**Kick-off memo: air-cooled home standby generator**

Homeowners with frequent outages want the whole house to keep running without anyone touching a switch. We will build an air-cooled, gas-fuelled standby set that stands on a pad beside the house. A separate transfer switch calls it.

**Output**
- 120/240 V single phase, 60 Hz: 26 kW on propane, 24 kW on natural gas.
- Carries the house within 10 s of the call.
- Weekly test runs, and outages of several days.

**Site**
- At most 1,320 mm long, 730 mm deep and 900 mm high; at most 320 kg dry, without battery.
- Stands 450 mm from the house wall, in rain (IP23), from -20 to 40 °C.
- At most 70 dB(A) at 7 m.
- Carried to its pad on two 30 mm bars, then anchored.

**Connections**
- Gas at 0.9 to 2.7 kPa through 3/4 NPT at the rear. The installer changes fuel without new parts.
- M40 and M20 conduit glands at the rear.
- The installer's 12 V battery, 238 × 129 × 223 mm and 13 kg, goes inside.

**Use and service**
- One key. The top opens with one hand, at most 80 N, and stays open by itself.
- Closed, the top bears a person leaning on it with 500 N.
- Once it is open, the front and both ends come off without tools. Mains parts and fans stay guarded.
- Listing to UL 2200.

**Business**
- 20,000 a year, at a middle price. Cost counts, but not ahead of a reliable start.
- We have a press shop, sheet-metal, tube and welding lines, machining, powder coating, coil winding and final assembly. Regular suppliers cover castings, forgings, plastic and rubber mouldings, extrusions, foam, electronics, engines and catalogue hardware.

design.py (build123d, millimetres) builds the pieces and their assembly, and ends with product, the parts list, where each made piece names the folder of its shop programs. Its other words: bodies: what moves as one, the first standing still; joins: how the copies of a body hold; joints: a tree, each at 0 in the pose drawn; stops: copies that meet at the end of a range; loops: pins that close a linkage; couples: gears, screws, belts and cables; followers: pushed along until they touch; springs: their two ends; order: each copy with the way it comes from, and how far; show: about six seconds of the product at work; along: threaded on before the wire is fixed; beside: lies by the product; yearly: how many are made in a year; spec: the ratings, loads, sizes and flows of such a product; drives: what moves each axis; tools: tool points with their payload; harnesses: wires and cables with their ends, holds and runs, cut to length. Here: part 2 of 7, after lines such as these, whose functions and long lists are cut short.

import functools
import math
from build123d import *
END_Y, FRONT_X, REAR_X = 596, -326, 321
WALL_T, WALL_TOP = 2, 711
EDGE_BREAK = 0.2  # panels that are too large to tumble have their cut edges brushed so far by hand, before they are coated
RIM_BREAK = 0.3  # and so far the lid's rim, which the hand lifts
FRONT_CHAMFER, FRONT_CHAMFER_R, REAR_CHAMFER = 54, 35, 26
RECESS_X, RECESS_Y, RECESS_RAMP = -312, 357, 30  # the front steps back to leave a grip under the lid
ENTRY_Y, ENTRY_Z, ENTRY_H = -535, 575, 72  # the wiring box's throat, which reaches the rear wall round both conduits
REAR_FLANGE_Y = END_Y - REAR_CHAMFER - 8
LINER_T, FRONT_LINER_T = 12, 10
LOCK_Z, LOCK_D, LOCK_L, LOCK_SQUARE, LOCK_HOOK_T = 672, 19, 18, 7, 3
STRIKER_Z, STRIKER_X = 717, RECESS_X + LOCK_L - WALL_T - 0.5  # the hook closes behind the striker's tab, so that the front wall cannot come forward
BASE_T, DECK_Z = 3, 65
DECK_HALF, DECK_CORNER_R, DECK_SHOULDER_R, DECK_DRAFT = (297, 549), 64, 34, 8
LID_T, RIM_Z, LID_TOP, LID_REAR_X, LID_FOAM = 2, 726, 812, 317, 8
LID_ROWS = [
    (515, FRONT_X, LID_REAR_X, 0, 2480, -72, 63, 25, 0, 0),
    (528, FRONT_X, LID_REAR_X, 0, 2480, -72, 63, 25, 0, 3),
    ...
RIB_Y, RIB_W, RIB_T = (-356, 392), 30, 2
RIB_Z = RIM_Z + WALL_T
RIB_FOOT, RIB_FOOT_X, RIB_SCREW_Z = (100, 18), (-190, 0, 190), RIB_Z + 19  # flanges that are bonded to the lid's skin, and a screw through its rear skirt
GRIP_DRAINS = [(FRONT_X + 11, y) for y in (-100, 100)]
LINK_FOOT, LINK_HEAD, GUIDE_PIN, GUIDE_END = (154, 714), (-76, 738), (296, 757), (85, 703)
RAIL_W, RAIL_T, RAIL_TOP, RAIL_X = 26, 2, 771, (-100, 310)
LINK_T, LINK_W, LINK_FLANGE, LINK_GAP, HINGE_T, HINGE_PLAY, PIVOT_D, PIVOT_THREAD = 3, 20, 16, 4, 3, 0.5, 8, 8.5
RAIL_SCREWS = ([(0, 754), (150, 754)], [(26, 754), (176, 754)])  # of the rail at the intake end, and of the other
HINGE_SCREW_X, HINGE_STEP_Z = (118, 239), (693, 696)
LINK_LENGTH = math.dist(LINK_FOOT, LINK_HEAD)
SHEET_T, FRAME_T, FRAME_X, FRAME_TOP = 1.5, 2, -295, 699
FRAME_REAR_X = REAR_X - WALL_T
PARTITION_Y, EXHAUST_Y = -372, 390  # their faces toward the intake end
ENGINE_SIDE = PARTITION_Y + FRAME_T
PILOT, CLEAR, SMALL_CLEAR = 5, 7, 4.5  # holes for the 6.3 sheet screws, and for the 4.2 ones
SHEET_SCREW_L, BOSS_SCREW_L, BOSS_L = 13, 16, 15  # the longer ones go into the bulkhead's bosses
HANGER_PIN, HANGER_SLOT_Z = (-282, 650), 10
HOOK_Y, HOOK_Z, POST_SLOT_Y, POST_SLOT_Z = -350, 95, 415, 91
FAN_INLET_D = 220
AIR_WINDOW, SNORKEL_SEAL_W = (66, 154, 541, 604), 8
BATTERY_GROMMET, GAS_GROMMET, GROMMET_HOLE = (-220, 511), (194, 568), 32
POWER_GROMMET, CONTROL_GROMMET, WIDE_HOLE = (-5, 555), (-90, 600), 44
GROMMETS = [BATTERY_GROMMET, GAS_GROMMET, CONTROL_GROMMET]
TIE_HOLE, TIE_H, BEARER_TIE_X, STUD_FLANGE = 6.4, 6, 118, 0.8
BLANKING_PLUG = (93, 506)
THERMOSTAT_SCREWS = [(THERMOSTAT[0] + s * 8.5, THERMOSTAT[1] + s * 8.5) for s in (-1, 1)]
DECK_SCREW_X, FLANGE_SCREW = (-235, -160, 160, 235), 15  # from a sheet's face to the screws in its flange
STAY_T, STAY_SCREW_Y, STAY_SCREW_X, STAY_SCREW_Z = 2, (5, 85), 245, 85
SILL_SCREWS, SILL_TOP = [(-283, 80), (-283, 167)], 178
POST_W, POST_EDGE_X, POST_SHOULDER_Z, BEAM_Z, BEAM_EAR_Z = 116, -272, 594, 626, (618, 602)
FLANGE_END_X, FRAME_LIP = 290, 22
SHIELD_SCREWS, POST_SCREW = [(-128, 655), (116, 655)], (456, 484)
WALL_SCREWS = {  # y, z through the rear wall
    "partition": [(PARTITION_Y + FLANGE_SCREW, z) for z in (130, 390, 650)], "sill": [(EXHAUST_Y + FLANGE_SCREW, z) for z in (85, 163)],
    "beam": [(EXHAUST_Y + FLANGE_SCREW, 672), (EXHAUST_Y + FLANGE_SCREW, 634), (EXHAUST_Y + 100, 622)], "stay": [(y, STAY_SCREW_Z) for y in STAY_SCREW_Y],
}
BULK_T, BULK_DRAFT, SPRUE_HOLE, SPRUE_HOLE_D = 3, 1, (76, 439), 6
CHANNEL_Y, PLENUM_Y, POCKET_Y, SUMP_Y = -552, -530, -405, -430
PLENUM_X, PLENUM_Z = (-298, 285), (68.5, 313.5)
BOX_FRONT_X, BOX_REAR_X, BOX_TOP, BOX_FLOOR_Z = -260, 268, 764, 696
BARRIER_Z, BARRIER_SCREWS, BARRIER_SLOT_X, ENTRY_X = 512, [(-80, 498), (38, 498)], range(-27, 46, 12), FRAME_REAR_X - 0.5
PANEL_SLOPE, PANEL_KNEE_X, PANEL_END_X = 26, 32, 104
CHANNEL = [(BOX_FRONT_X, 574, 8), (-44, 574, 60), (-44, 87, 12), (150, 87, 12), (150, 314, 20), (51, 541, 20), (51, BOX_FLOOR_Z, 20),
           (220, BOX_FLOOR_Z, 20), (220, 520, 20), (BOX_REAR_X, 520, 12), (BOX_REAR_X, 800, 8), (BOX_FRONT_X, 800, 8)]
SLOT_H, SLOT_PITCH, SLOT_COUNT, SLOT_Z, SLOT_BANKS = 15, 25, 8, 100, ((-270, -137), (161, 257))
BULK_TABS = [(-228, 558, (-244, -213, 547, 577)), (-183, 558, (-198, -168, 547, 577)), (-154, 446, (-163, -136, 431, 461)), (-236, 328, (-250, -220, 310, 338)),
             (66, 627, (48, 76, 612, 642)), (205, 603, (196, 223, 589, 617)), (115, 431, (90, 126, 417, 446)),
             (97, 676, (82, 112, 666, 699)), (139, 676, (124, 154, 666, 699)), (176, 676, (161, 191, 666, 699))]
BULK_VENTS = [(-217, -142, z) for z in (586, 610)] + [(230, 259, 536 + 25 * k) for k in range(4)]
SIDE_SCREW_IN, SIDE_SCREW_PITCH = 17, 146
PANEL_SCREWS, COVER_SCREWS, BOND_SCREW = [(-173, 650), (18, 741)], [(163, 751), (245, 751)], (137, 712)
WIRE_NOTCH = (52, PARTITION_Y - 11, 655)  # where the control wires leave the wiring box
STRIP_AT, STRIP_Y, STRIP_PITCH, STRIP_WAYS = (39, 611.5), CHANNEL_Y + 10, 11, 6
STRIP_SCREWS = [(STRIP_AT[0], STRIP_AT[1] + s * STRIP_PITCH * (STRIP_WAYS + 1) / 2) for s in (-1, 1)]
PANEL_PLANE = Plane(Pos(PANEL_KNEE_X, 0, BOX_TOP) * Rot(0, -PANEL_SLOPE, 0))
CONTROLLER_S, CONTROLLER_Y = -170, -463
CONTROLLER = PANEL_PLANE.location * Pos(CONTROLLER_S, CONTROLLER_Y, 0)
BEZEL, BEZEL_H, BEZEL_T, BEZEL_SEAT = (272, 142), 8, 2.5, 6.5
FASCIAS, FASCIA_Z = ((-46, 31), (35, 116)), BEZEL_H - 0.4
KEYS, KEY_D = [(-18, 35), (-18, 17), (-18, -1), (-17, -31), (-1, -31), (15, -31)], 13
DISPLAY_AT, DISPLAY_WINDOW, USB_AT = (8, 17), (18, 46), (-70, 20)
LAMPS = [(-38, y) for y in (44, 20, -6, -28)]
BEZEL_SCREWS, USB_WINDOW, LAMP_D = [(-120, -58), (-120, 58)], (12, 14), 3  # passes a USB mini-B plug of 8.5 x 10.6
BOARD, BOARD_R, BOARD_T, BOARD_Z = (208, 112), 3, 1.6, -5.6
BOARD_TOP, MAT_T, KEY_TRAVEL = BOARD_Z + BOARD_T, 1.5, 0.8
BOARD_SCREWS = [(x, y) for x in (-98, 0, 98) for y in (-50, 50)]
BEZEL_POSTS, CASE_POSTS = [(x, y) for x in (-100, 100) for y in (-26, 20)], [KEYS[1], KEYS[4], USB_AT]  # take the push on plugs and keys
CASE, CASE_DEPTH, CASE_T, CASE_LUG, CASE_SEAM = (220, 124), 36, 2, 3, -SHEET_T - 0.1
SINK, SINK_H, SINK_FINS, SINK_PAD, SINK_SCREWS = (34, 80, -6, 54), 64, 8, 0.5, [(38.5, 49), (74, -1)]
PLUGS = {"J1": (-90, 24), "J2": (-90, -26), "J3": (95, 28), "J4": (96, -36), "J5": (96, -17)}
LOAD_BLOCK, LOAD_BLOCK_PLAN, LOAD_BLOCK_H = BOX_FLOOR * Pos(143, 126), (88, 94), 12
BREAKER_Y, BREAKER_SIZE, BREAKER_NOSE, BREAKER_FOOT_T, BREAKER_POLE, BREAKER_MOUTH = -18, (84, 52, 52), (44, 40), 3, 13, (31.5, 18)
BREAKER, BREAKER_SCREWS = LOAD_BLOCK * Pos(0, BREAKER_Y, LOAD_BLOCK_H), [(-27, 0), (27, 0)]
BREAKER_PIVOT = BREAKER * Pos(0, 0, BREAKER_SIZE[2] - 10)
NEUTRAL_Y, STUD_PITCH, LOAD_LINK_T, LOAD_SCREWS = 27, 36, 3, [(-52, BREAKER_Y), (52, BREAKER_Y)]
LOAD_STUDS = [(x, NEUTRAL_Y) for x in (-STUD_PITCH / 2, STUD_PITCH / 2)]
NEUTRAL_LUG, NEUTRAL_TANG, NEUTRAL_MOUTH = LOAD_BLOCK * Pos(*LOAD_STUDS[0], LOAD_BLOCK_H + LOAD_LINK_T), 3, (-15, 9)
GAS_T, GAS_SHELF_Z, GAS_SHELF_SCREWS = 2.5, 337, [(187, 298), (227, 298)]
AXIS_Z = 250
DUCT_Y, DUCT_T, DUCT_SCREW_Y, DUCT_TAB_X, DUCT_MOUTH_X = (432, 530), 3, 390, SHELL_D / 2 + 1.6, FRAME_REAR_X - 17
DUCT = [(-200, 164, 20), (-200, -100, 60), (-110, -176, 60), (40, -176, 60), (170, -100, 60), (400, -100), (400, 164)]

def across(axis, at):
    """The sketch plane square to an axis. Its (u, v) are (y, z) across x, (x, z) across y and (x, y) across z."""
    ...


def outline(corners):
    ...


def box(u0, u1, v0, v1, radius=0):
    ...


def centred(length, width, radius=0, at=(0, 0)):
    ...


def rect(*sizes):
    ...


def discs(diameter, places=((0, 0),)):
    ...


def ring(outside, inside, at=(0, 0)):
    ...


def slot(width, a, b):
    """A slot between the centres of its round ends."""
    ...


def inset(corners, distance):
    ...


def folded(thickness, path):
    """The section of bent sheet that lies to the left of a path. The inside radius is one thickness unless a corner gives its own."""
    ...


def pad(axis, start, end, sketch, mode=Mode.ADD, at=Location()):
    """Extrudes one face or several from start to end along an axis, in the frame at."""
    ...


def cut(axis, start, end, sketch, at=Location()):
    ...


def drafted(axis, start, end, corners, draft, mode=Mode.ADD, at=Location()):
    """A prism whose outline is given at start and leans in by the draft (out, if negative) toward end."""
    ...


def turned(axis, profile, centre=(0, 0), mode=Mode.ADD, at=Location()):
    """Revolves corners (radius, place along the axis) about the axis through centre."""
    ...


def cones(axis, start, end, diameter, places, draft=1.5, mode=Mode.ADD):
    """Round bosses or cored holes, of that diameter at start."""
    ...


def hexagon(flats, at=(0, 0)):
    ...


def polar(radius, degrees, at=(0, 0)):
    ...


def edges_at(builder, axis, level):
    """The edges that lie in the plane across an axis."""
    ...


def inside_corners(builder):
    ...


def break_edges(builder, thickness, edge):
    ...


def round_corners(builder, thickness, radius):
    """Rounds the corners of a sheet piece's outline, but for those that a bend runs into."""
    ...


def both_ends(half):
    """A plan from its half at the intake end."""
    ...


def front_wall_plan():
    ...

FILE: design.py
def make_wall_seal():
    """Sponge strip on the front wall, as the partition's flange squeezes it. It keeps the engine's hot air from the intake room"""
    with BuildPart() as part:
        pad("z", DECK_Z, WALL_TOP, rect(FRONT_X, FRAME_X, PARTITION_Y + 5, PARTITION_Y + 17))
        pad("z", DECK_Z, WALL_TOP, outline(inset(front_wall_plan(), WALL_T)), Mode.INTERSECT)
    return part.part


def trough_seal(side, y, corners):
    """Fills the trough between a wall and the plinth, under the partition"""
    foot, top = DECK_HALF[0], DECK_HALF[0] - (DECK_Z - BASE_T) * math.tan(math.radians(DECK_DRAFT))
    plinth = [(0, 0, 0), (2 * foot, 0, 0), (2 * foot, BASE_T, 0), (foot, BASE_T, 9), (top, DECK_Z, DECK_SHOULDER_R), (0, DECK_Z, 0)]
    with BuildPart() as part:
        pad("y", y, y + LINER_T, outline(corners))
        cut("y", y, y + LINER_T, outline([(side * x, z, radius) for x, z, radius in plinth]))
    return part.part


def make_front_trough_seal():
    wall = RECESS_X + WALL_T
    return trough_seal(-1, 1 - RECESS_Y, [(wall, BASE_T, 2), (wall, DECK_Z, 2), (FRAME_X + 4, DECK_Z), (FRAME_X + 4 + DECK_Z - BASE_T, BASE_T)])


def make_rear_trough_seal():
    return trough_seal(1, PARTITION_Y, box(274, FRAME_REAR_X, BASE_T, DECK_Z + 2 * FRAME_T, 2))


def make_rear_liner():
    """Notched for the wall stay, the sill, the alternator's duct and the exhaust frame."""
    y0, y1, y2 = PARTITION_Y + 30, EXHAUST_Y - 3, EXHAUST_Y + POST_W + 3
    foot, top, sill, duct = DECK_Z + 5, WALL_TOP - 5, SILL_TOP + 3, AXIS_Z + DUCT[-1][1] + 10
    with BuildPart() as part:
        pad("x", FRAME_REAR_X - LINER_T, FRAME_REAR_X,
            outline([(y0, foot, 5), (y1, foot, 5), (y1, sill, 3), (DUCT_Y[0] - 6, sill, 5), (DUCT_Y[0] - 6, duct, 12), (REAR_FLANGE_Y, duct, 5), (REAR_FLANGE_Y, top, 5),
                     (y2, top, 5), (y2, BEAM_EAR_Z[1] - 3, 3), (y1, BEAM_EAR_Z[0] - 2, 3), (y1, top, 5), (y0, top, 5)]))
        cut("x", FRAME_REAR_X - LINER_T, FRAME_REAR_X, rect(STAY_SCREW_Y[0] - 25, STAY_SCREW_Y[1] + 25, 0, STAY_SCREW_Z + 18, 5))
    return part.part


# ---------------------------------------------------------------- lid and its hinges

def lid_section(row, wall, bottom):
    y, front, rear, drop, crown, crown_x, front_r, rear_r, top_slope, corner_slope = row
    top, corner = math.radians(top_slope), math.radians(corner_slope)
    front_in, rear_in = wall * (1 - math.sin(top) * math.sin(corner)) / math.cos(corner), wall * math.cos(top)
    with BuildSketch() as section:
        add(rect(front + front_in, rear - rear_in, bottom, LID_TOP + 1))
        with Locations((crown_x, LID_TOP - drop - crown)):
            Circle(crown - rear_in, mode=Mode.INTERSECT)
        for side, radius in ((0, front_r), (-1, rear_r)):
            fillet(section.vertices().group_by(Axis.X)[side].sort_by(Axis.Y)[-1], radius - rear_in)
    return across("y", y - wall * math.sin(top)).location * section.face()


def lid_span(start, end, wall, bottom, mode=Mode.ADD):
    """The lid's even middle between two values of y, so far under its skin."""
    extrude(Pos(0, start - LID_ROWS[0][0], 0) * lid_section(LID_ROWS[0], wall, bottom), end - start, dir=(0, 1, 0), mode=mode)


@functools.cache
def lid_end(wall, bottom):
    return Solid.make_loft([lid_section(row, wall, bottom).outer_wire() for row in LID_ROWS])


def lid_form(wall, bottom):
    with BuildPart() as form:
        lid_span(-LID_ROWS[0][0], LID_ROWS[0][0], wall, bottom)
        add([lid_end(wall, bottom), lid_end(wall, bottom).mirror(Plane.XZ)])
    return form.part


def lid_pressing():
    with BuildPart() as part:
        add(lid_form(0, RIM_Z))
        add(lid_form(LID_T, RIM_Z - 5), mode=Mode.SUBTRACT)
    return part.part


def rim_bevel(rim, side):
    """Takes away what lies within a slope of 45 degrees across the lid's outer rim (side 1) or its inner one (side -1)."""
    room = rim.bounding_box()
    loft([Pos(0, 0, RIM_BREAK + rise) * Face(rim.scale((1 + 2 * side * rise / room.size.X, 1 + 2 * side * rise / room.size.Y, 1), about=room.center()))
          for rise in (-2 * RIM_BREAK, 2 * RIM_BREAK)], ruled=True, mode=Mode.SUBTRACT)


def make_lid():
    with BuildPart() as part:
        add(lid_pressing())
        inner, outer = Wire.combine([edge for edge in edges_at(part, "z", RIM_Z) if edge.length > 2 * LID_T], 0.001).sort_by(SortBy.LENGTH)
        with BuildPart(mode=Mode.SUBTRACT):
            pad("z", RIM_Z - RIM_BREAK, RIM_Z + 3 * RIM_BREAK, outline(centred(3 * END_Y, 3 * END_Y)))
            rim_bevel(outer, 1)
        rim_bevel(inner, -1)
        cut("x", LID_REAR_X - LID_T - 1, LID_REAR_X + 1, discs(CLEAR, [(y, RIB_SCREW_Z) for y in RIB_Y]))
        chamfer(part.edges(Select.NEW).filter_by(lambda edge: edge.is_closed), EDGE_BREAK)
    return part.part


def lid_liner(start, end):
    with BuildPart() as part:
        add(lid_form(LID_T, RIB_Z + 1))
        add(lid_form(LID_T + LID_FOAM, RIM_Z - 5), mode=Mode.SUBTRACT)
        pad("y", start, end, rect(FRONT_X - 1, REAR_X, RIM_Z, LID_TOP + 1), Mode.INTERSECT)
    return part.part


def make_intake_lid_liner():
    return lid_liner(-END_Y, -RECESS_Y - RECESS_RAMP + 15)


def make_exhaust_lid_liner():
    return lid_liner(RIB_Y[1] + RIB_W / 2 + 1, END_Y)


def make_middle_lid_liner():
    start, end = RIB_Y[0] + RIB_W / 2 + 1, RIB_Y[1] - RIB_W / 2 - 1
    with BuildPart() as part:
        lid_span(start, end, LID_T, RIM_Z)
        lid_span(start, end, LID_T + LID_FOAM, RIM_Z, Mode.SUBTRACT)
        cut("y", start, end, rect(FRONT_X, REAR_X, RIM_Z, RIM_Z + 18))
        for y in (start, end):  # room for the hinge rails
            cut("z", RIM_Z, LID_TOP, rect(280, REAR_X, y - 42, y + 42))
    return part.part


def make_lid_seal():
    """Hollow edge seal, one length joined into a ring. It is drawn solid, as the shut lid squeezes it from 20 to 15"""
    plan = both_ends([(RECESS_X, -RECESS_Y, 20), (FRONT_X + 1, -RECESS_Y - RECESS_RAMP, 20), (FRONT_X + 1, FRONT_CHAMFER - END_Y, FRONT_CHAMFER_R),
                      (FRONT_X + FRONT_CHAMFER, 1 - END_Y, FRONT_CHAMFER_R), (LID_REAR_X - 25, 1 - END_Y, 20), (LID_REAR_X - 1, 25 - END_Y, 20)])
    with BuildPart() as part:
        pad("z", WALL_TOP, RIM_Z, outline(plan))
        cut("z", WALL_TOP, RIM_Z, outline(inset(plan, 12)))
        fillet(edges_at(part, "z", WALL_TOP), 3)
    return part.part


def make_lid_grip():
    """Closes the lid's overhang above the front recess, and carries the striker."""
    skirt, reach = FRONT_X + LID_T, RECESS_Y + RECESS_RAMP
    with BuildPart() as part:
        pad("z", RIM_Z, RIB_Z, rect(skirt + 2 * WALL_T, STRIKER_X - WALL_T, -reach, reach))
        pad("y", RIB_Y[0] + RIB_W / 2, RIB_Y[1] - RIB_W / 2, folded(WALL_T, [(skirt, RIM_Z + 15), (skirt, RIM_Z), (skirt + 10, RIM_Z)]))
        pad("y", -22, 22, folded(WALL_T, [(STRIKER_X - 10, RIM_Z), (STRIKER_X, RIM_Z), (STRIKER_X, STRIKER_Z - 9)]))
        cut("x", STRIKER_X - 1, STRIKER_X + 3, discs(5.9, [(0, STRIKER_Z)]))
        cut("z", RIM_Z, RIB_Z, discs(3, GRIP_DRAINS))
        round_corners(part, WALL_T, 3)
    return part.part


def make_striker():
    """A self-clinching pin, which its head holds square."""
    with BuildPart() as part:
        turned("z", [(0, -0.8), (4.7, -0.8), (4.7, 0), (3, 0), (3, 39), (2, 40), (0, 40)])
    return part.part


def make_lid_rib():
    front, rear, half, (crown, crown_x), (length, width) = FRONT_X + LID_T, LID_REAR_X - LID_T, RIB_W / 2, LID_ROWS[0][4:6], RIB_FOOT
    web = [(front + 12, RIB_Z - 1), (rear - 12, RIB_Z - 1), (rear - 12, 774, 6), (110, 794, 600), (-90, 801, 600), (-262, 794, 30), (front + 12, 762, 10)]
    with BuildPart() as part:
        pad("x", front, rear, folded(RIB_T, [(-half, LID_TOP), (-half, RIB_Z), (half, RIB_Z), (half, LID_TOP)]))
        pad("y", -half, half, outline(web), Mode.INTERSECT)
        pad("y", 3 * RIB_T - half, half - 3 * RIB_T, folded(RIB_T, [(front, RIB_Z + 13), (front, RIB_Z), (rear, RIB_Z), (rear, RIB_Z + 30)]))  # tabs, bonded to the skirts
        for x in RIB_FOOT_X:
            chord = Pos(crown_x, 0, LID_TOP - crown) * Rot(0, math.degrees((x - crown_x) / crown), 0) * Pos(0, 0, math.sqrt((crown - LID_T) ** 2 - (length / 2) ** 2))
            for side in (-1, 1):
                flange = [(side * (half + width), 0), (side * (half - RIB_T), 0), (side * (half - RIB_T), -16)]
                pad("x", -length / 2, length / 2, folded(RIB_T, flange[::side]), at=chord)
        cut("x", rear - RIB_T, rear, discs(PILOT, [(0, RIB_SCREW_Z)]))
        cut("y", 0, half, discs(PILOT, RAIL_SCREWS[0]))
        cut("y", -half, 0, discs(PILOT, RAIL_SCREWS[1]))
        round_corners(part, RIB_T, 2)
    return part.part


def make_rib_liner():
    """On a rib's inboard side, ahead of the hinge rail."""
    with BuildPart() as part:
        lid_span(-LID_FOAM / 2, LID_FOAM / 2, LID_T + LID_FOAM + 0.5, RIM_Z)
        pad("y", -LID_FOAM, LID_FOAM, rect(FRONT_X + 30, RAIL_X[0] - 2, RIB_Z + 2 * RIB_T, LID_TOP, 3), Mode.INTERSECT)
    return part.part


def make_hinge_rail():
    half = RAIL_W / 2
    cheek = [(LINK_HEAD[0] - 20, RAIL_TOP + 1), (LINK_HEAD[0] - 20, RIM_Z, 6), (20, RIM_Z, 40), (GUIDE_END[0] - 3, GUIDE_END[1] - 10, 12),
             (GUIDE_PIN[0] + 10, GUIDE_PIN[1] - 6.5, 4), (GUIDE_PIN[0] + 10, RAIL_TOP + 1)]
    with BuildPart() as part:
        pad("x", *RAIL_X, folded(RAIL_T, [(half, 690), (half, RAIL_TOP), (-half, RAIL_TOP), (-half, 690)]))
        pad("y", -half, half, outline(cheek), Mode.INTERSECT)
        cut("y", -half, half, [slot(PIVOT_D + 0.3, GUIDE_PIN, GUIDE_END), *discs(6.2, [LINK_HEAD])])
        for screws, inboard in zip(RAIL_SCREWS, (half, -half)):  # the socket passes through the inboard cheek
            cut("y", 0, -inboard, discs(CLEAR, screws))
            cut("y", 0, inboard, discs(16, screws))
    return part.part


def hinge_link(side):
    """An angle along x, whose flange points inboard and ends short of the bracket."""
    way, edge = 2 * side - 1, LINK_W / 2
    path = [(edge - 1, -way * LINK_T / 2), (edge + 2 * LINK_T, -way * LINK_T / 2), (edge + 2 * LINK_T, way * (LINK_FLANGE - LINK_T / 2))]
    with BuildPart() as part:
        pad("z", -LINK_T / 2, LINK_T / 2, slot(LINK_W, (0, 0), (LINK_LENGTH, 0)))
        pad("x", 58, LINK_LENGTH - 8, folded(LINK_T, path[::way]))
        cut("z", -LINK_T, LINK_T, discs(PIVOT_D + 0.2, [(0, 0), (LINK_LENGTH, 0)]))
        round_corners(part, LINK_T, 3)
    return part.part


def hinge_y(side, inboard):
    """The y that lies so far inboard of a hinge rail; side 0 is at the intake end."""
    return RIB_Y[side] + (1 - 2 * side) * (RIB_W / 2 + RAIL_W + inboard)


def hinge_bracket(side):
    wall_y, upright_y, step = (ENGINE_SIDE, EXHAUST_Y)[side], hinge_y(side, LINK_GAP + LINK_T + HINGE_PLAY), HINGE_STEP_Z[side]
    path = [(wall_y, step - 26), (wall_y, step), (upright_y, step), (upright_y, 770)]
    profile = [(104, step - 27), (272, step - 27), (272, 716, 10), (GUIDE_PIN[0] + 9, GUIDE_PIN[1] - 7, 6), (GUIDE_PIN[0] + 9, GUIDE_PIN[1] + 9, 8),
               (GUIDE_PIN[0] - 10, GUIDE_PIN[1] + 9, 8), (236, 729, 10), (104, 729, 3)]
    with BuildPart() as part:
        pad("x", 100, 310, folded(HINGE_T, path if side else path[::-1]))
        pad("y", -END_Y, END_Y, outline(profile), Mode.INTERSECT)
        cut("y", -END_Y, END_Y, discs(6.2, [LINK_FOOT, GUIDE_PIN]) + discs(CLEAR, [(x, step - FLANGE_SCREW) for x in HINGE_SCREW_X]))
        if not side:  # room for the tips of the bulkhead's screws
            cut("y", wall_y, wall_y + 3, discs(9, [tab[:2] for tab in BULK_TABS[-2:]]))
        round_corners(part, HINGE_T, 3)
    return part.part


def make_intake_hinge_bracket():
    return hinge_bracket(0)


def make_exhaust_hinge_bracket():
    return hinge_bracket(1)


def make_lock_barrel():
    """Quarter-turn cam lock along x, from the wall's outer face."""
    with BuildPart() as part:
        pad("x", 0, LOCK_L - 0.1, discs(LOCK_D))
        pad("x", 0, LOCK_L, rect(-8, 8, -10, 10), Mode.INTERSECT)
        turned("x", [(0, -4), (10, -4), (12, -1), (12, 0), (0, 0)])
        cut("x", -4, LOCK_L, discs(12.1))
        cut("x", -4, -1.9, discs(15.1))
    return part.part


def make_lock_plug():
    with BuildPart() as part:
        turned("x", [(0, -4), (7.5, -4), (7.5, -2), (6, -2), (6, LOCK_L), (0, LOCK_L)])
        pad("x", LOCK_L, LOCK_L + LOCK_HOOK_T - 0.2, outline(centred(LOCK_SQUARE, LOCK_SQUARE, 1)))
        cut("x", -4, 10, rect(-1, 1, -4, 4))
        cut("x", LOCK_L - 8, LOCK_L + LOCK_HOOK_T, discs(5))
    return part.part


def make_lock_nut():
    with BuildPart() as part:
        pad("x", WALL_T, WALL_T + 4, hexagon(22))
        cut("x", WALL_T, WALL_T + 4, discs(LOCK_D))
    return part.part


def make_lock_hook():
    reach = STRIKER_Z - LOCK_Z
    shape = [(-10, -10, 8), (14, -10, 8), (14, reach + 12, 8), (-14, reach + 12, 2), (-14, reach + 6, 2), (-3, reach + 3.1, 6), (3.1, reach + 3.1, 3), (3.1, reach - 12, 3),
             (-10, 14, 5)]  # the nose's ramp draws the lid down onto its seals
    with BuildPart() as part:
        pad("x", LOCK_L, LOCK_L + LOCK_HOOK_T, outline(shape))
        cut("x", LOCK_L, LOCK_L + LOCK_HOOK_T, outline(centred(LOCK_SQUARE + 0.1, LOCK_SQUARE + 0.1, 1)))
    return part.part


# ---------------------------------------------------------------- partition and exhaust frame

def top_flange(y):
    """Of a cross frame, folded toward the exhaust end."""
    pad("x", FRAME_X + 8, FLANGE_END_X, folded(FRAME_T, [(y + 28, FRAME_TOP), (y, FRAME_TOP), (y, FRAME_TOP - 10)]))


def wall_flange(y, thickness, bottom, top, width, screws):
    """Folded toward the exhaust end, for the rear wall's screws at (y, z)."""
    pad("z", bottom, top, folded(thickness, [(FRAME_REAR_X - 10, y), (FRAME_REAR_X, y), (FRAME_REAR_X, y + width)]))
    cut("x", FRAME_REAR_X - thickness, FRAME_REAR_X, discs(PILOT, screws))


def pilots(*groups):
    """Pilot holes (x, z) for those groups of sheet screws."""
    return discs(PILOT, [(at.position.X, at.position.Z) for group in groups for at in SHEET_SCREWS[group]])


def make_partition():
    y, bend = PARTITION_Y, 2 * FRAME_T
    hook = [(y + 18, FRAME_TOP), (y + 18, HOOK_Z, 2), (HOOK_Y + 4, HOOK_Z, 2), (HOOK_Y + 6, HOOK_Z + 12, 2), (y + 36, HOOK_Z + 12, 2), (y + 36, 84, 3), (y + 20, DECK_Z),
            (y + 50, DECK_Z), (y + 50, FRAME_TOP)]
    with BuildPart() as part:
        pad("y", y, y + FRAME_T, rect(FRAME_X + bend, FRAME_REAR_X - bend, DECK_Z + bend, FRAME_TOP - bend))
        pad("z", DECK_Z + bend, FRAME_TOP - bend, folded(FRAME_T, [(FRAME_X, y + 40), (FRAME_X, y), (FRAME_X + 10, y)]))
        cut("x", FRAME_X - 1, FRAME_X + 2, outline(hook))
        pad("x", -262, 262, folded(FRAME_T, [(y, DECK_Z + 10), (y, DECK_Z), (y + 27, DECK_Z)]))
        top_flange(y)
        wall_flange(y, FRAME_T, DECK_Z + 8, FRAME_TOP - 8, 27, WALL_SCREWS["partition"])
        cut("z", DECK_Z - 1, DECK_Z + 2, discs(CLEAR, [(x, y + FLANGE_SCREW) for x in DECK_SCREW_X]))
        cut("y", y - 1, y + 2, [rect(*AIR_WINDOW, 2), *discs(FAN_INLET_D, [(0, AXIS_Z)]), *discs(GROMMET_HOLE, [*GROMMETS, BLANKING_PLUG]),
                                *discs(WIDE_HOLE, [POWER_GROMMET]), *discs(TIE_HOLE, [(at.position.X, at.position.Z) for at in TIE_MOUNTS["Partition-1"]]),
                                *discs(7, [(82, 533), (162, 610)]), *discs(4, [(118, 656), (-237, 354)]), *discs(2.3, THERMOSTAT_SCREWS), *discs(8.4, [HANGER_PIN]),
                                *pilots("barrier", "bulkhead", "gas stay", "earth lug", "battery strap", "intake hinge")])
        round_corners(part, FRAME_T, 2)
    return part.part


def make_partition_seal():
    """Bulb seal between the partition and the lid's rib."""
    diameter = RIB_Z - FRAME_TOP - 1
    with BuildPart() as part:
        pad("x", FRAME_X + 8, FLANGE_END_X, ring(diameter, diameter - 5, (0, 2.5 + diameter / 2)))
        pad("x", FRAME_X + 8, FLANGE_END_X, rect(-8, 8, 0, 4))
    return part.part


def make_inlet_seal():
    with BuildPart() as part:
        pad("y", ENGINE_SIDE, ENGINE_SIDE + LINER_T, ring(FAN_INLET_D + 30, FAN_INLET_D))
    return part.part


def make_snorkel_seal():
    window = box(*AIR_WINDOW, 2)
    with BuildPart() as part:
        pad("y", ENGINE_SIDE, ENGINE_SIDE + LINER_T, outline(inset(window, -SNORKEL_SEAL_W)))
        cut("y", ENGINE_SIDE, ENGINE_SIDE + LINER_T, outline(window))
    return part.part


def make_exhaust_frame():
    """The front post and the beam, both channels; the beam ends in an ear on the rear wall."""
    y, far, bend, top, (root, tip) = EXHAUST_Y, EXHAUST_Y + POST_W, 2 * FRAME_T, FRAME_TOP - 8, BEAM_EAR_Z
    plate = [(FRAME_X + bend, DECK_Z + 1), (POST_EDGE_X, DECK_Z + 1), (POST_EDGE_X, POST_SHOULDER_Z, 4), (-246, POST_SHOULDER_Z, 3), (-246, BEAM_Z + bend, 4),
             (FLANGE_END_X + 8, BEAM_Z + bend, 4), (FLANGE_END_X + 8, root, 3), (FRAME_REAR_X - bend, root), (FRAME_REAR_X - bend, FRAME_TOP - bend),
             (FRAME_X + bend, FRAME_TOP - bend)]
    mitred = [(y + 32, top - 2), (far - 2 * bend, POST_SHOULDER_Z), (far, POST_SHOULDER_Z), (far, top - 2)]
    with BuildPart() as part:
        pad("y", y, y + FRAME_T, outline(plate))
        pad("z", DECK_Z + 1, top - 3, folded(FRAME_T, [(FRAME_X + FRAME_LIP, far), (FRAME_X, far), (FRAME_X, y), (FRAME_X + 10, y)]))
        cut("x", FRAME_X, FRAME_X + FRAME_LIP, [outline(mitred), *discs(CLEAR, [POST_SCREW]), rect(POST_SLOT_Y - 5, POST_SLOT_Y + 5, POST_SLOT_Z, POST_SLOT_Z + 52, 1)])
        top_flange(y)
        pad("x", -238, FLANGE_END_X, folded(FRAME_T, [(y, BEAM_Z + 10), (y, BEAM_Z), (y + FRAME_LIP, BEAM_Z)]))
        pad("z", root, top, folded(FRAME_T, [(FRAME_REAR_X - 10, y), (FRAME_REAR_X, y), (FRAME_REAR_X, y + 10)]))
        pad("x", FRAME_REAR_X - FRAME_T, FRAME_REAR_X, outline([(y + 10, root), (far, tip, 6), (far, tip + 38, 6), (y + 32, top, 6), (y + 10, top)]))
        cut("x", FRAME_REAR_X - FRAME_T, FRAME_REAR_X, discs(PILOT, WALL_SCREWS["beam"]))
        cut("y", y - 1, y + 2, discs(8.4, [HANGER_PIN]) + pilots("exhaust frame", "heat shield", "exhaust hinge"))
        round_corners(part, FRAME_T, 2)
    return part.part


def make_exhaust_sill():
    """Its gussets hold the front post and the rear wall square to the deck."""
    y, foot, rear = EXHAUST_Y - SHEET_T, DECK_Z + 2 * SHEET_T, FRAME_REAR_X - 2 * SHEET_T
    gusset = [(-150, foot + 9, 10), (POST_EDGE_X, SILL_TOP, 6)]
    with BuildPart() as part:
        pad("y", y, EXHAUST_Y, outline([*gusset, (FRAME_X + 3, SILL_TOP, 3), (FRAME_X + 3, foot), (rear, foot), (rear, SILL_TOP), *[(-c[0], *c[1:]) for c in gusset[::-1]]]))
        pad("x", -258, 258, folded(SHEET_T, [(y, foot + 5), (y, DECK_Z), (y + 28, DECK_Z)]))
        wall_flange(y, SHEET_T, foot, SILL_TOP, 28, WALL_SCREWS["sill"])
        cut("y", y - 1, y + 2, discs(CLEAR, SILL_SCREWS))
        cut("z", DECK_Z - 1, DECK_Z + 2, discs(CLEAR, [(x, EXHAUST_Y + FLANGE_SCREW) for x in DECK_SCREW_X]))
        round_corners(part, SHEET_T, 2)
    return part.part


def make_wall_stay():
    """Ties the rear wall to the deck, so that the cross frames and the hinges on them cannot rack"""
    with BuildPart() as part:
        pad("y", STAY_SCREW_Y[0] - 20, STAY_SCREW_Y[1] + 20, folded(STAY_T, [(STAY_SCREW_X - 14, DECK_Z), (FRAME_REAR_X, DECK_Z), (FRAME_REAR_X, STAY_SCREW_Z + 14)]))
        cut("z", DECK_Z, DECK_Z + STAY_T, discs(CLEAR, [(STAY_SCREW_X, y) for y in STAY_SCREW_Y]))
        cut("x", FRAME_REAR_X - STAY_T, FRAME_REAR_X, discs(PILOT, WALL_SCREWS["stay"]))
        round_corners(part, STAY_T, 5)
    return part.part


def make_heat_shield():
    y, knee, lean, length, side_x = EXHAUST_Y - SHEET_T, 616, 10, 204, FRAME_X + FRAME_T
    slope = Pos(0, y, knee) * Rot(lean, 0, 0)
    with BuildPart() as part:
        pad("x", -244, 156, folded(SHEET_T, [(y, 681), (y, knee), polar(length, lean - 90, (y, knee))]))
        pad("z", -length, -24, folded(SHEET_T, [(side_x, 58), (side_x, 0), (-240, 0)]), at=slope)
        cut("y", y - 1, y + 2, [rect(100, 160, 668, 690), *discs(CLEAR, SHIELD_SCREWS)])
        cut("x", side_x - 1, side_x + 2, discs(PILOT, [POST_SCREW]))
        round_corners(part, SHEET_T, 3)
    return part.part


# ---------------------------------------------------------------- bulkhead and controls

def panel_z(x):
    """The height of the control panel's sloping top."""
    return BOX_TOP + (x - PANEL_KNEE_X) * math.tan(math.radians(PANEL_SLOPE))

def bulkhead_form(wall, rounded=True):
    """The bulkhead's outside, or its hollow: channel with wiring box, plenum, the two low steps on the partition, and the cables' throat."""
    zones = [(CHANNEL, CHANNEL_Y, 6), (box(PLENUM_X[0] - 20, PLENUM_X[1] + 20, *PLENUM_Z, 8), PLENUM_Y, 4),
             (box(-141, 0, 280, 600, 8), POCKET_Y, 6), (box(221, BOX_REAR_X - 4, 427, 560, 20), SUMP_Y, 6),
             (box(240, REAR_X + 20, ENTRY_Z - ENTRY_H / 2, ENTRY_Z + ENTRY_H / 2, 8), ENTRY_Y, 6)]
    solids = []
    for corners, face_y, edge in zones:
        with BuildPart() as zone:
            drafted("y", face_y + wall, PARTITION_Y + wall, inset(corners, wall * (1 - math.tan(math.radians(BULK_DRAFT)))), -BULK_DRAFT)
            if rounded:
                fillet(edges_at(zone, "y", face_y + wall), edge - wall)
        solids.append(zone.part)
    return solids


def vent_hood(x0, x1, z):
    """Open upward."""
    with BuildPart() as hood:
        drafted("y", CHANNEL_Y, CHANNEL_Y - 5, [(x0, z, 6), (x1, z, 6), (x1, z + 25, 6), (x0, z + 25, 6)], 5)
        fillet(edges_at(hood, "y", CHANNEL_Y - 5), 3)
        pad("y", CHANNEL_Y, CHANNEL_Y + 1, rect(x0 - 2, x1 + 2, z - 2, z + 27))
        fillet(inside_corners(hood), 1)
        cut("y", CHANNEL_Y + 1, CHANNEL_Y - 5, rect(x0 - 2, x1 + 2, z + 15, z + 27))
    return hood.part


def vent_throat(x0, x1, z):
    with BuildPart() as throat:
        drafted("y", CHANNEL_Y + BULK_T + 1, CHANNEL_Y - 2.5, box(x0 + 2.5, x1 - 2.5, z + 2.5, z + 17, 2), 3)
        fillet(edges_at(throat, "y", CHANNEL_Y - 2.5), 0.8)
    return throat.solid()


def strip_recess(mode=Mode.ADD):
    drafted("y", CHANNEL_Y - 1, STRIP_Y, centred(34, 99, 3, STRIP_AT), 3, mode)
    drafted("y", CHANNEL_Y, STRIP_Y + BULK_T, box(16, 31, 566, 657, 1), 3, mode)


def wire_notch(mode=Mode.ADD):
    drafted("y", PARTITION_Y, PARTITION_Y - 32, centred(16, 24, 0, WIRE_NOTCH[::2]), 3, mode)


def open_top():
    """What lies over the wiring box's rim, which ends under the control panel and the wiring cover."""
    gap = 4
    return [(-280, panel_z(-280) - gap), (PANEL_KNEE_X, BOX_TOP - gap), (300, BOX_TOP - gap), (300, 820), (-280, 820)]


def bulkhead_moulding():
    inside_y = CHANNEL_Y + BULK_T
    with BuildPart() as part:
        for wall, mode in ((0, Mode.ADD), (BULK_T, Mode.SUBTRACT)):
            with BuildPart(mode=mode) as form:
                add(bulkhead_form(wall))
                fillet(inside_corners(form), 2 + wall)
        for x in (-270, -236, -202, -168, -100):  # gussets under the battery's shelf
            loft([across("y", y).location * rect(x - half, x + half, PLENUM_Z[1] - depth, PLENUM_Z[1] + root)
                  for y, half, depth, root in ((PLENUM_Y + 2, 1.7, 28, -2), (POCKET_Y - 6, 0.6, 12, 0))], ruled=True)
        cones("y", inside_y - 1, CHANNEL_Y + BOSS_L, 13.5, [*PANEL_SCREWS, *COVER_SCREWS])
        drafted("y", inside_y - 0.5, STRIP_Y + BULK_T, centred(21, 105, 2, STRIP_AT), BULK_DRAFT)  # the step that the terminal strip sits in
        cones("y", STRIP_Y + BULK_T, STRIP_Y + 13, 9, STRIP_SCREWS)
        cones("y", PLENUM_Y + BULK_T - 1, PLENUM_Y + BOSS_L, 13.5, GAS_SHELF_SCREWS)
        fillet(inside_corners(part), 0.8)
        strip_recess(Mode.SUBTRACT)
        with BuildPart():  # the tabs, and the lip of the battery's shelf
            pad("y", PARTITION_Y - BULK_T, PARTITION_Y, [rect(*tab, 3) for x, z, tab in BULK_TABS])
            drafted("y", CHANNEL_Y + 1, PLENUM_Y + 6, box(-265, -40, PLENUM_Z[1] - 3, PLENUM_Z[1] - 0.5), -BULK_DRAFT)
            add(bulkhead_form(BULK_T - 1), mode=Mode.SUBTRACT)
        fillet(set(inside_corners(part)) & set(edges_at(part, "y", PARTITION_Y - BULK_T)), 1.5)
        add([vent_hood(*vent) for vent in BULK_VENTS])
        add([vent_throat(*vent) for vent in BULK_VENTS], mode=Mode.SUBTRACT)
        for corners in (open_top(), box(PLENUM_X[0] - 40, PLENUM_X[0], 40, 340), box(PLENUM_X[1], PLENUM_X[1] + 40, 40, 340),
                        box(ENTRY_X, ENTRY_X + 40, ENTRY_Z - ENTRY_H, ENTRY_Z + ENTRY_H)):
            cut("y", CHANNEL_Y - 10, PARTITION_Y + 1, outline(corners))
        slots = [slot(SLOT_H, (x0 + SLOT_H / 2, SLOT_Z + SLOT_PITCH * k), (x1 - SLOT_H / 2, SLOT_Z + SLOT_PITCH * k)) for x0, x1 in SLOT_BANKS for k in range(SLOT_COUNT)]
        cut("y", PLENUM_Y - 1, PLENUM_Y + BULK_T + 0.5, [*slots, slot(6, (-243, 78), (-243, 85)), *discs(CLEAR, SIDE_SCREWS)])
        cut("y", CHANNEL_Y, inside_y, discs(CLEAR, [BOND_SCREW]))
        for face_y, depth, pilot, places in ((PLENUM_Y, BOSS_L, PILOT, GAS_SHELF_SCREWS), (CHANNEL_Y, BOSS_L, PILOT, PANEL_SCREWS + COVER_SCREWS),
                                             (STRIP_Y, 13, 3.2, STRIP_SCREWS)):
            cones("y", face_y, face_y + depth, pilot, places, -0.5, Mode.SUBTRACT)
        cut("y", PARTITION_Y - BULK_T - 0.5, PARTITION_Y, discs(CLEAR, [tab[:2] for tab in BULK_TABS]))
        wire_notch(Mode.SUBTRACT)
    return part.part


def make_bulkhead():
    with BuildPart() as part:
        add(bulkhead_moulding())
        cut("y", CHANNEL_Y, CHANNEL_Y + BULK_T, discs(SPRUE_HOLE_D, [SPRUE_HOLE]))
        for diameter, places in SPRING_NUTS.items():
            for at in places:
                cut("z", -BULK_T - 1, 1, discs(diameter), at)
    return part.part


def make_box_barrier():
    """Parts the wiring box from the air channel below it. Through its slots the blower draws air from the box's vents past the regulator's sink"""
    root, tip = PARTITION_Y - 2 * SHEET_T, CHANNEL_Y + BULK_T + 1
    with BuildPart() as part:
        pad("z", BARRIER_Z - SHEET_T, BARRIER_Z, outline([(-136, root), (-136, POCKET_Y + 4), (-40, POCKET_Y + 4), (-40, tip), (59, tip), (62, root)]))
        pad("x", -100, 52, folded(SHEET_T, [(PARTITION_Y, BARRIER_Z - 25), (PARTITION_Y, BARRIER_Z), (root - 5, BARRIER_Z)]))
        cut("y", PARTITION_Y - SHEET_T, PARTITION_Y, discs(CLEAR, BARRIER_SCREWS))
        cut("z", BARRIER_Z - SHEET_T, BARRIER_Z, [slot(6, (x, root - 25), (x, root - 105)) for x in BARRIER_SLOT_X])
        round_corners(part, SHEET_T, 4)
    return part.part


def make_side_plate():
    """Closes a side of the plenum; the same at both sides."""
    half, face_y = (PLENUM_Z[1] - PLENUM_Z[0]) / 2 - BULK_T - 1, PLENUM_Y + BULK_T
    with BuildPart() as part:
        pad("z", -half, half, folded(SHEET_T, [(0, PARTITION_Y - 2), (0, face_y), (SIDE_SCREW_IN + 9, face_y)]))
        cut("y", face_y - 1, face_y + 2, discs(PILOT, [(SIDE_SCREW_IN, s * SIDE_SCREW_PITCH / 2) for s in (-1, 1)]))
        round_corners(part, SHEET_T, 3)
    return part.part


def make_plenum_liner():
    """Foil-faced foam behind the slots."""
    with BuildPart() as part:
        pad("y", PARTITION_Y - LINER_T, PARTITION_Y, rect(PLENUM_X[0] + 8, PLENUM_X[1] - 8, PLENUM_Z[0] + 4, PLENUM_Z[1] - 4, 5))
        cut("y", PARTITION_Y - LINER_T, PARTITION_Y, discs(FAN_INLET_D, [(0, AXIS_Z)]) + discs(10, [(at.position.X, at.position.Z) for at in TIE_MOUNTS["Partition-1"]]))
    return part.part


def box_skirts(start, end, depth, back_depth, at):
    """A cover's two skirts, over the bulkhead's face and down its open back; z = 0 is the cover's top."""
    face, back = CHANNEL_Y - SHEET_T, PARTITION_Y - 1
    pad("x", start, end, folded(SHEET_T, [(back, -back_depth), (back, 0), (face, 0), (face, -depth)]), at=at)


def make_control_panel(edge=EDGE_BREAK):
    lip_x, relief = BOX_FRONT_X - 5, 2 * SHEET_T + 0.5
    low, high = (PANEL_PLANE.from_local_coords((s, 0, -24)) for s in (-112, -7))  # on the back skirt's edge
    apron = [(low.X, low.Z), (high.X, low.Z), (high.X, high.Z)]
    with BuildPart(mode=Mode.PRIVATE) as top:
        pad("y", CHANNEL_Y - SHEET_T + relief, PARTITION_Y - 1 - relief,
            folded(SHEET_T, [(PANEL_END_X, BOX_TOP), (PANEL_KNEE_X, BOX_TOP), (lip_x, panel_z(lip_x)), (lip_x, panel_z(lip_x) - 12)]))
        fillet(top.edges().filter_by(Axis.X).group_by(Axis.Z)[0], 2)
    with BuildPart() as part:
        box_skirts(-318, -7, 24, 24, PANEL_PLANE.location)
        cut("y", CHANNEL_Y - 3, CHANNEL_Y + 1, rect(-325, -245, -30, -14.5, 2), PANEL_PLANE.location)  # clears the vents
        pad("y", PARTITION_Y - 1 - SHEET_T, PARTITION_Y - 1, outline(apron))  # closes the box's back above the partition
        box_skirts(PANEL_KNEE_X + 7, PANEL_END_X, 24, BOX_TOP - FRAME_TOP - 2, Pos(0, 0, BOX_TOP))
        round_corners(part, SHEET_T, 2)
        add(top.part)
        cut("z", -3, 1, [outline(centred(CASE[0] + CASE_LUG + 1.5, CASE[1] + 1.5, 4, (-CASE_LUG / 2 - 0.25, 0))), *discs(3.3, BEZEL_SCREWS)], CONTROLLER)
        cut("y", CHANNEL_Y - 3, CHANNEL_Y + 1, discs(CLEAR, PANEL_SCREWS))
        break_edges(part, SHEET_T, edge)
    return part.part


def make_warning_label():
    """Beside the controller: the set starts by itself and its exhaust stays hot, so switch it off before you reach in or take off a panel"""
    with BuildPart() as part:
        pad("z", BOX_TOP, BOX_TOP + 0.3, outline(centred(56, 150, 3, ((PANEL_KNEE_X + PANEL_END_X) / 2, CONTROLLER_Y))))
    return part.part


def make_wiring_cover():
    end_x, bend = BOX_REAR_X + 5, 2 * SHEET_T
    with BuildPart() as part:
        box_skirts(PANEL_END_X + 1, BOX_REAR_X - 6, 22, BOX_TOP - FRAME_TOP - 2, Pos(0, 0, BOX_TOP))
        pad("y", CHANNEL_Y - SHEET_T + bend, PARTITION_Y - 1 - bend, folded(SHEET_T, [(end_x, BOX_TOP - 20), (end_x, BOX_TOP), (BOX_REAR_X - 10, BOX_TOP)]))
        cut("y", CHANNEL_Y - 3, CHANNEL_Y + 1, discs(CLEAR, COVER_SCREWS))
        cut("z", BOX_TOP - 2, BOX_TOP + 1, outline(inset(centred(*BREAKER_NOSE, 1, tuple(BREAKER_PIVOT.position)), -1)))
        round_corners(part, SHEET_T, 2)
    return part.part


def bezel_plan():
    x, y = BEZEL[0] / 2, BEZEL[1] / 2
    return [(-x, -y, 10), (x, -y, 10), (x + 14, 0, 260), (x, y, 10), (-x, y, 10), (-x - 14, 0, 260)]


def bezel_recesses(mode=Mode.ADD):
    """For the two labels and the screws' heads."""
    for x0, x1 in FASCIAS:
        drafted("z", BEZEL_H, FASCIA_Z, box(x0, x1, -55, 55, 4), 15, mode)
    cones("z", BEZEL_H, BEZEL_SEAT, 10, BEZEL_SCREWS, 10, mode)


def make_controller_bezel():
    under, seat = BEZEL_H - BEZEL_T, centred(*CASE, 6)
    with BuildPart() as part:
        drafted("z", 0, BEZEL_H, bezel_plan(), 2)
        fillet(edges_at(part, "z", BEZEL_H), 3)
        drafted("z", 0, under, inset(bezel_plan(), BEZEL_T), 2, Mode.SUBTRACT)
        drafted("z", under, under - 3, inset(seat, -1.9), 2)  # locates the case
        drafted("z", under, under - 3, inset(seat, -0.25), -2, Mode.SUBTRACT)
        cones("z", under, 0, 11, BEZEL_SCREWS)
        cones("z", under, BOARD_TOP + MAT_T, KEY_D + 6, KEYS, 1)  # guide the keys, and hold their mat on the board
        cones("z", under, BOARD_TOP, 6, BOARD_SCREWS, 1)
        cones("z", under, BOARD_TOP, 3, BEZEL_POSTS, 1)
        fillet(inside_corners(part), 0.6)
        bezel_recesses(Mode.SUBTRACT)
        cones("z", BOARD_TOP, under + 0.9, 2.4, BOARD_SCREWS, 0.5, Mode.SUBTRACT)
        fillet(inside_corners(part), 0.4)
        cones("z", BOARD_TOP + MAT_T, BEZEL_H, KEY_D + 1, KEYS, 1, Mode.SUBTRACT)
        cones("z", 0, BEZEL_H, 4.8, BEZEL_SCREWS, 1, Mode.SUBTRACT)
        cut("z", under, BEZEL_H, [outline(centred(*DISPLAY_WINDOW, 1, DISPLAY_AT)), outline(centred(*USB_WINDOW, 1, USB_AT)), *discs(LAMP_D, LAMPS)])
    return part.part


def make_controller_case():
    """The tray under the board, with windows for the plugs and the sink."""
    plan, rim, floor, wells = centred(*CASE, 6), BEZEL_H - BEZEL_T - 0.2, CASE_T - CASE_DEPTH, BOARD_SCREWS + CASE_POSTS
    windows = [centred(22, length, 2, PLUGS[plug]) for plug, length in (("J1", 30), ("J2", 34))] + [box(85, 105, -42, 38, 2), inset(box(*SINK, 1), -1)]
    with BuildPart() as part:
        drafted("z", CASE_SEAM, rim, plan, 1)
        drafted("z", CASE_SEAM, -CASE_DEPTH, plan, 1.5)
        fillet(edges_at(part, "z", -CASE_DEPTH), 3)
        drafted("z", rim, floor, inset(plan, CASE_T - 0.2), 1.5, Mode.SUBTRACT)
        fillet(edges_at(part, "z", floor), 1)
        pad("z", CASE_SEAM, CASE_SEAM - CASE_T, [rect(CASE[0] / 2 - 1.5, CASE[0] / 2 + CASE_LUG, y - 12, y + 12, 1) for y in (-36, 36)])
        cones("z", floor, BOARD_Z, 11.5, wells)
        cones("z", -CASE_DEPTH, BOARD_Z - CASE_T, 8, wells, mode=Mode.SUBTRACT)
        cut("z", BOARD_Z - CASE_T, BOARD_Z, discs(3.2, BOARD_SCREWS))
        cut("z", -CASE_DEPTH, floor, [outline(window) for window in windows])
    return part.part


def make_controller_board():
    with BuildPart() as part:
        pad("z", 0, BOARD_T, outline(centred(*BOARD, BOARD_R)))
        cut("z", 0, BOARD_T, discs(3.2, BOARD_SCREWS + SINK_SCREWS))
    return part.part


def sink_section():
    """Base and tapered fins, as (y, z)."""
    (y0, y1), top, base, root, tip = SINK[2:], BOARD_Z - SINK_PAD, 5, 2.2, 1.2
    middles = [y0 + root / 2 + (y1 - y0 - root) * k / (SINK_FINS - 1) for k in range(SINK_FINS)]
    return [(y1, top), (y0, top), *[(y + half, top - depth) for y in middles for half, depth in ((-root / 2, base), (-tip / 2, SINK_H), (tip / 2, SINK_H), (root / 2, base))]]


def make_regulator_sink():
    """Takes 14 W from the field regulator through the board's vias."""
    with BuildPart() as part:
        pad("x", *SINK[:2], outline(sink_section()))
        cut("z", BOARD_Z, BOARD_Z - SINK_H, discs(2.5, SINK_SCREWS))
    return part.part


def make_thermal_pad():
    with BuildPart() as part:
        pad("z", BOARD_Z - SINK_PAD, BOARD_Z, outline(inset(box(*SINK, 1), -1.5)))
        cut("z", BOARD_Z - SINK_PAD, BOARD_Z, discs(3.2, SINK_SCREWS))
    return part.part


def make_light_pipe():
    with BuildPart() as part:
        turned("z", [(0, BOARD_TOP + 1.6), (LAMP_D / 2 - 0.3, BOARD_TOP + 1.6), (LAMP_D / 2 + 0.08, BOARD_TOP + 4), (LAMP_D / 2 + 0.08, FASCIA_Z), (LAMP_D / 2 + 0.3, FASCIA_Z),
                     (LAMP_D / 2 + 0.3, FASCIA_Z + 0.4), (0, FASCIA_Z + 0.4)])
    return part.part


def make_keypad():
    """Six keys on one mat, which lies on the board; each stands on a thin web, with its stem over a snap dome."""
    mat, r, stem = BOARD_TOP + MAT_T, KEY_D / 2, BOARD_TOP + KEY_TRAVEL + 0.3
    with BuildPart() as part:
        pad("z", BOARD_TOP, mat, outline([(-28, -41, 3), (25, -41, 3), (25, -21, 3), (-8, -21, 3), (-8, 45, 3), (-28, 45, 3)]))
        for key in KEYS:
            turned("z", [(0, mat), (r, mat), (r - 0.2, BEZEL_H + 1.5, 1), (0, BEZEL_H + 1.5)], key)
            turned("z", [(0, BOARD_TOP), (r + 1, BOARD_TOP), (r + 0.5, stem), (r - 1.8, stem), (r - 2.1, BEZEL_H - 1, 0.5), (1.9, BEZEL_H - 1, 0.5), (1.5, stem), (0, stem)],
                   key, Mode.SUBTRACT)
    return part.part


def make_usb_cap():
    with BuildPart() as part:
        drafted("z", 0, 2, centred(16, 20, 3), 10)
        pad("z", -BEZEL_T, 0, outline(inset(centred(*USB_WINDOW, 1), -0.1)))
        drafted("z", -BEZEL_T, 0, inset(centred(*USB_WINDOW, 2), 1.5), 3, Mode.SUBTRACT)
    return part.part


def make_display():
    with BuildPart() as part:
        pad("z", BOARD_TOP, BEZEL_H - BEZEL_T, outline(centred(DISPLAY_WINDOW[0] + 8, DISPLAY_WINDOW[1] + 10, 1, DISPLAY_AT)))
    return part.part


def make_breaker_case():
    """Two-pole breaker, standing on z = 0, with its line terminals toward -x"""
    (length, width, top), (mouth_x, mouth_z), poles = BREAKER_SIZE, BREAKER_MOUTH, (-BREAKER_POLE, BREAKER_POLE)
    with BuildPart() as part:
        pad("z", 0, top, outline(centred(length, width, 2)))
        pad("z", top, top + 4, outline(centred(*BREAKER_NOSE, 1)))
        cut("z", top - 22, top + 4, outline(centred(30, 30.4)))
        cut("y", -20, 20, discs(5.1, [(0, top - 10)]))
        cut("z", 0, top, discs(SMALL_CLEAR, BREAKER_SCREWS))
        cut("z", BREAKER_FOOT_T, top, discs(8.6, BREAKER_SCREWS))
        for side in (-1, 1):  # the box terminals' mouths, and the wells of their screws
            cut("x", side * length / 2, side * mouth_x, discs(13, [(y, mouth_z) for y in poles]))
            cut("z", top - 20, top, discs(8, [(side * 36, y) for y in poles]))
            cut("z", top - 24, top - 20, [hexagon(5, (side * 36, y)) for y in poles])
    return part.part


def make_breaker_handle():
    with BuildPart() as part:
        pad("y", -15, 15, discs(20))
        pad("y", -19.8, 19.8, discs(5))
        pad("y", -15, 15, rect(-3.5, 3.5, 0, 22, 2))
    return part.part


def make_load_block():
    """Carries the breaker, and the neutral's link between barriers."""
    plan, screws = centred(*LOAD_BLOCK_PLAN, 4.5), [(0, NEUTRAL_Y), *[(x, BREAKER_Y) for x, _ in BREAKER_SCREWS]]
    with BuildPart() as part:
        drafted("z", 0, LOAD_BLOCK_H, plan, 1)
        pad("z", 0, 3, outline(centred(2 * LOAD_SCREWS[1][0] + 20, 22, 5, (0, BREAKER_Y))))
        for side in (-1, 1):
            drafted("z", LOAD_BLOCK_H, 40, centred(64, 3, 1.2, (0, NEUTRAL_Y + side * 16)), 1)
        drafted("z", 0, LOAD_BLOCK_H - 3, inset(plan, 3), 1, Mode.SUBTRACT)
        cones("z", LOAD_BLOCK_H - 3, LOAD_BLOCK_H - 8, 20, LOAD_STUDS)
        cones("z", LOAD_BLOCK_H - 3, 1, 9, screws)
        fillet(inside_corners(part), 0.8)
        for stud in LOAD_STUDS:
            drafted("z", LOAD_BLOCK_H, LOAD_BLOCK_H - HEX_SIZES[8][1], [(*polar(7.9, 60 * k, stud), 0.8) for k in range(6)], 0.5, Mode.SUBTRACT)
        fillet(inside_corners(part), 0.4)
        cones("z", LOAD_BLOCK_H, 1, 3.4, screws, 0.5, Mode.SUBTRACT)
        cut("z", 0, 3, discs(CLEAR, LOAD_SCREWS))
    return part.part


def make_load_link():
    with BuildPart() as part:
        pad("z", 0, LOAD_LINK_T, outline(centred(22, STUD_PITCH + 24, 2)))
        cut("z", 0, LOAD_LINK_T, discs(8.4, [(0, -STUD_PITCH / 2), (0, STUD_PITCH / 2)]) + discs(4.5))
    return part.part


def make_neutral_lug():
    """A box lug for the stator's neutral lead, with its stud on the z axis"""
    floor, z = NEUTRAL_MOUTH
    with BuildPart() as part:
        pad("y", -9, 9, outline([(9, 0), (9, NEUTRAL_TANG), (-12, NEUTRAL_TANG), (-12, 22, 1), (-30, 22, 1), (-30, 0)]))
        pad("z", 22, 24, discs(11, [(-22, 0)]))
        cut("z", 19, 24, hexagon(5, (-22, 0)))
        cut("x", -30, floor, discs(13, [(0, z)]))
        cut("z", 0, NEUTRAL_TANG, discs(8.4))
    return part.part


def strip_places(ways):
    """A fixing hole, the terminals, and the other fixing hole."""
    return [(STRIP_PITCH * (k - (ways + 1) / 2), 0) for k in range(ways + 2)]
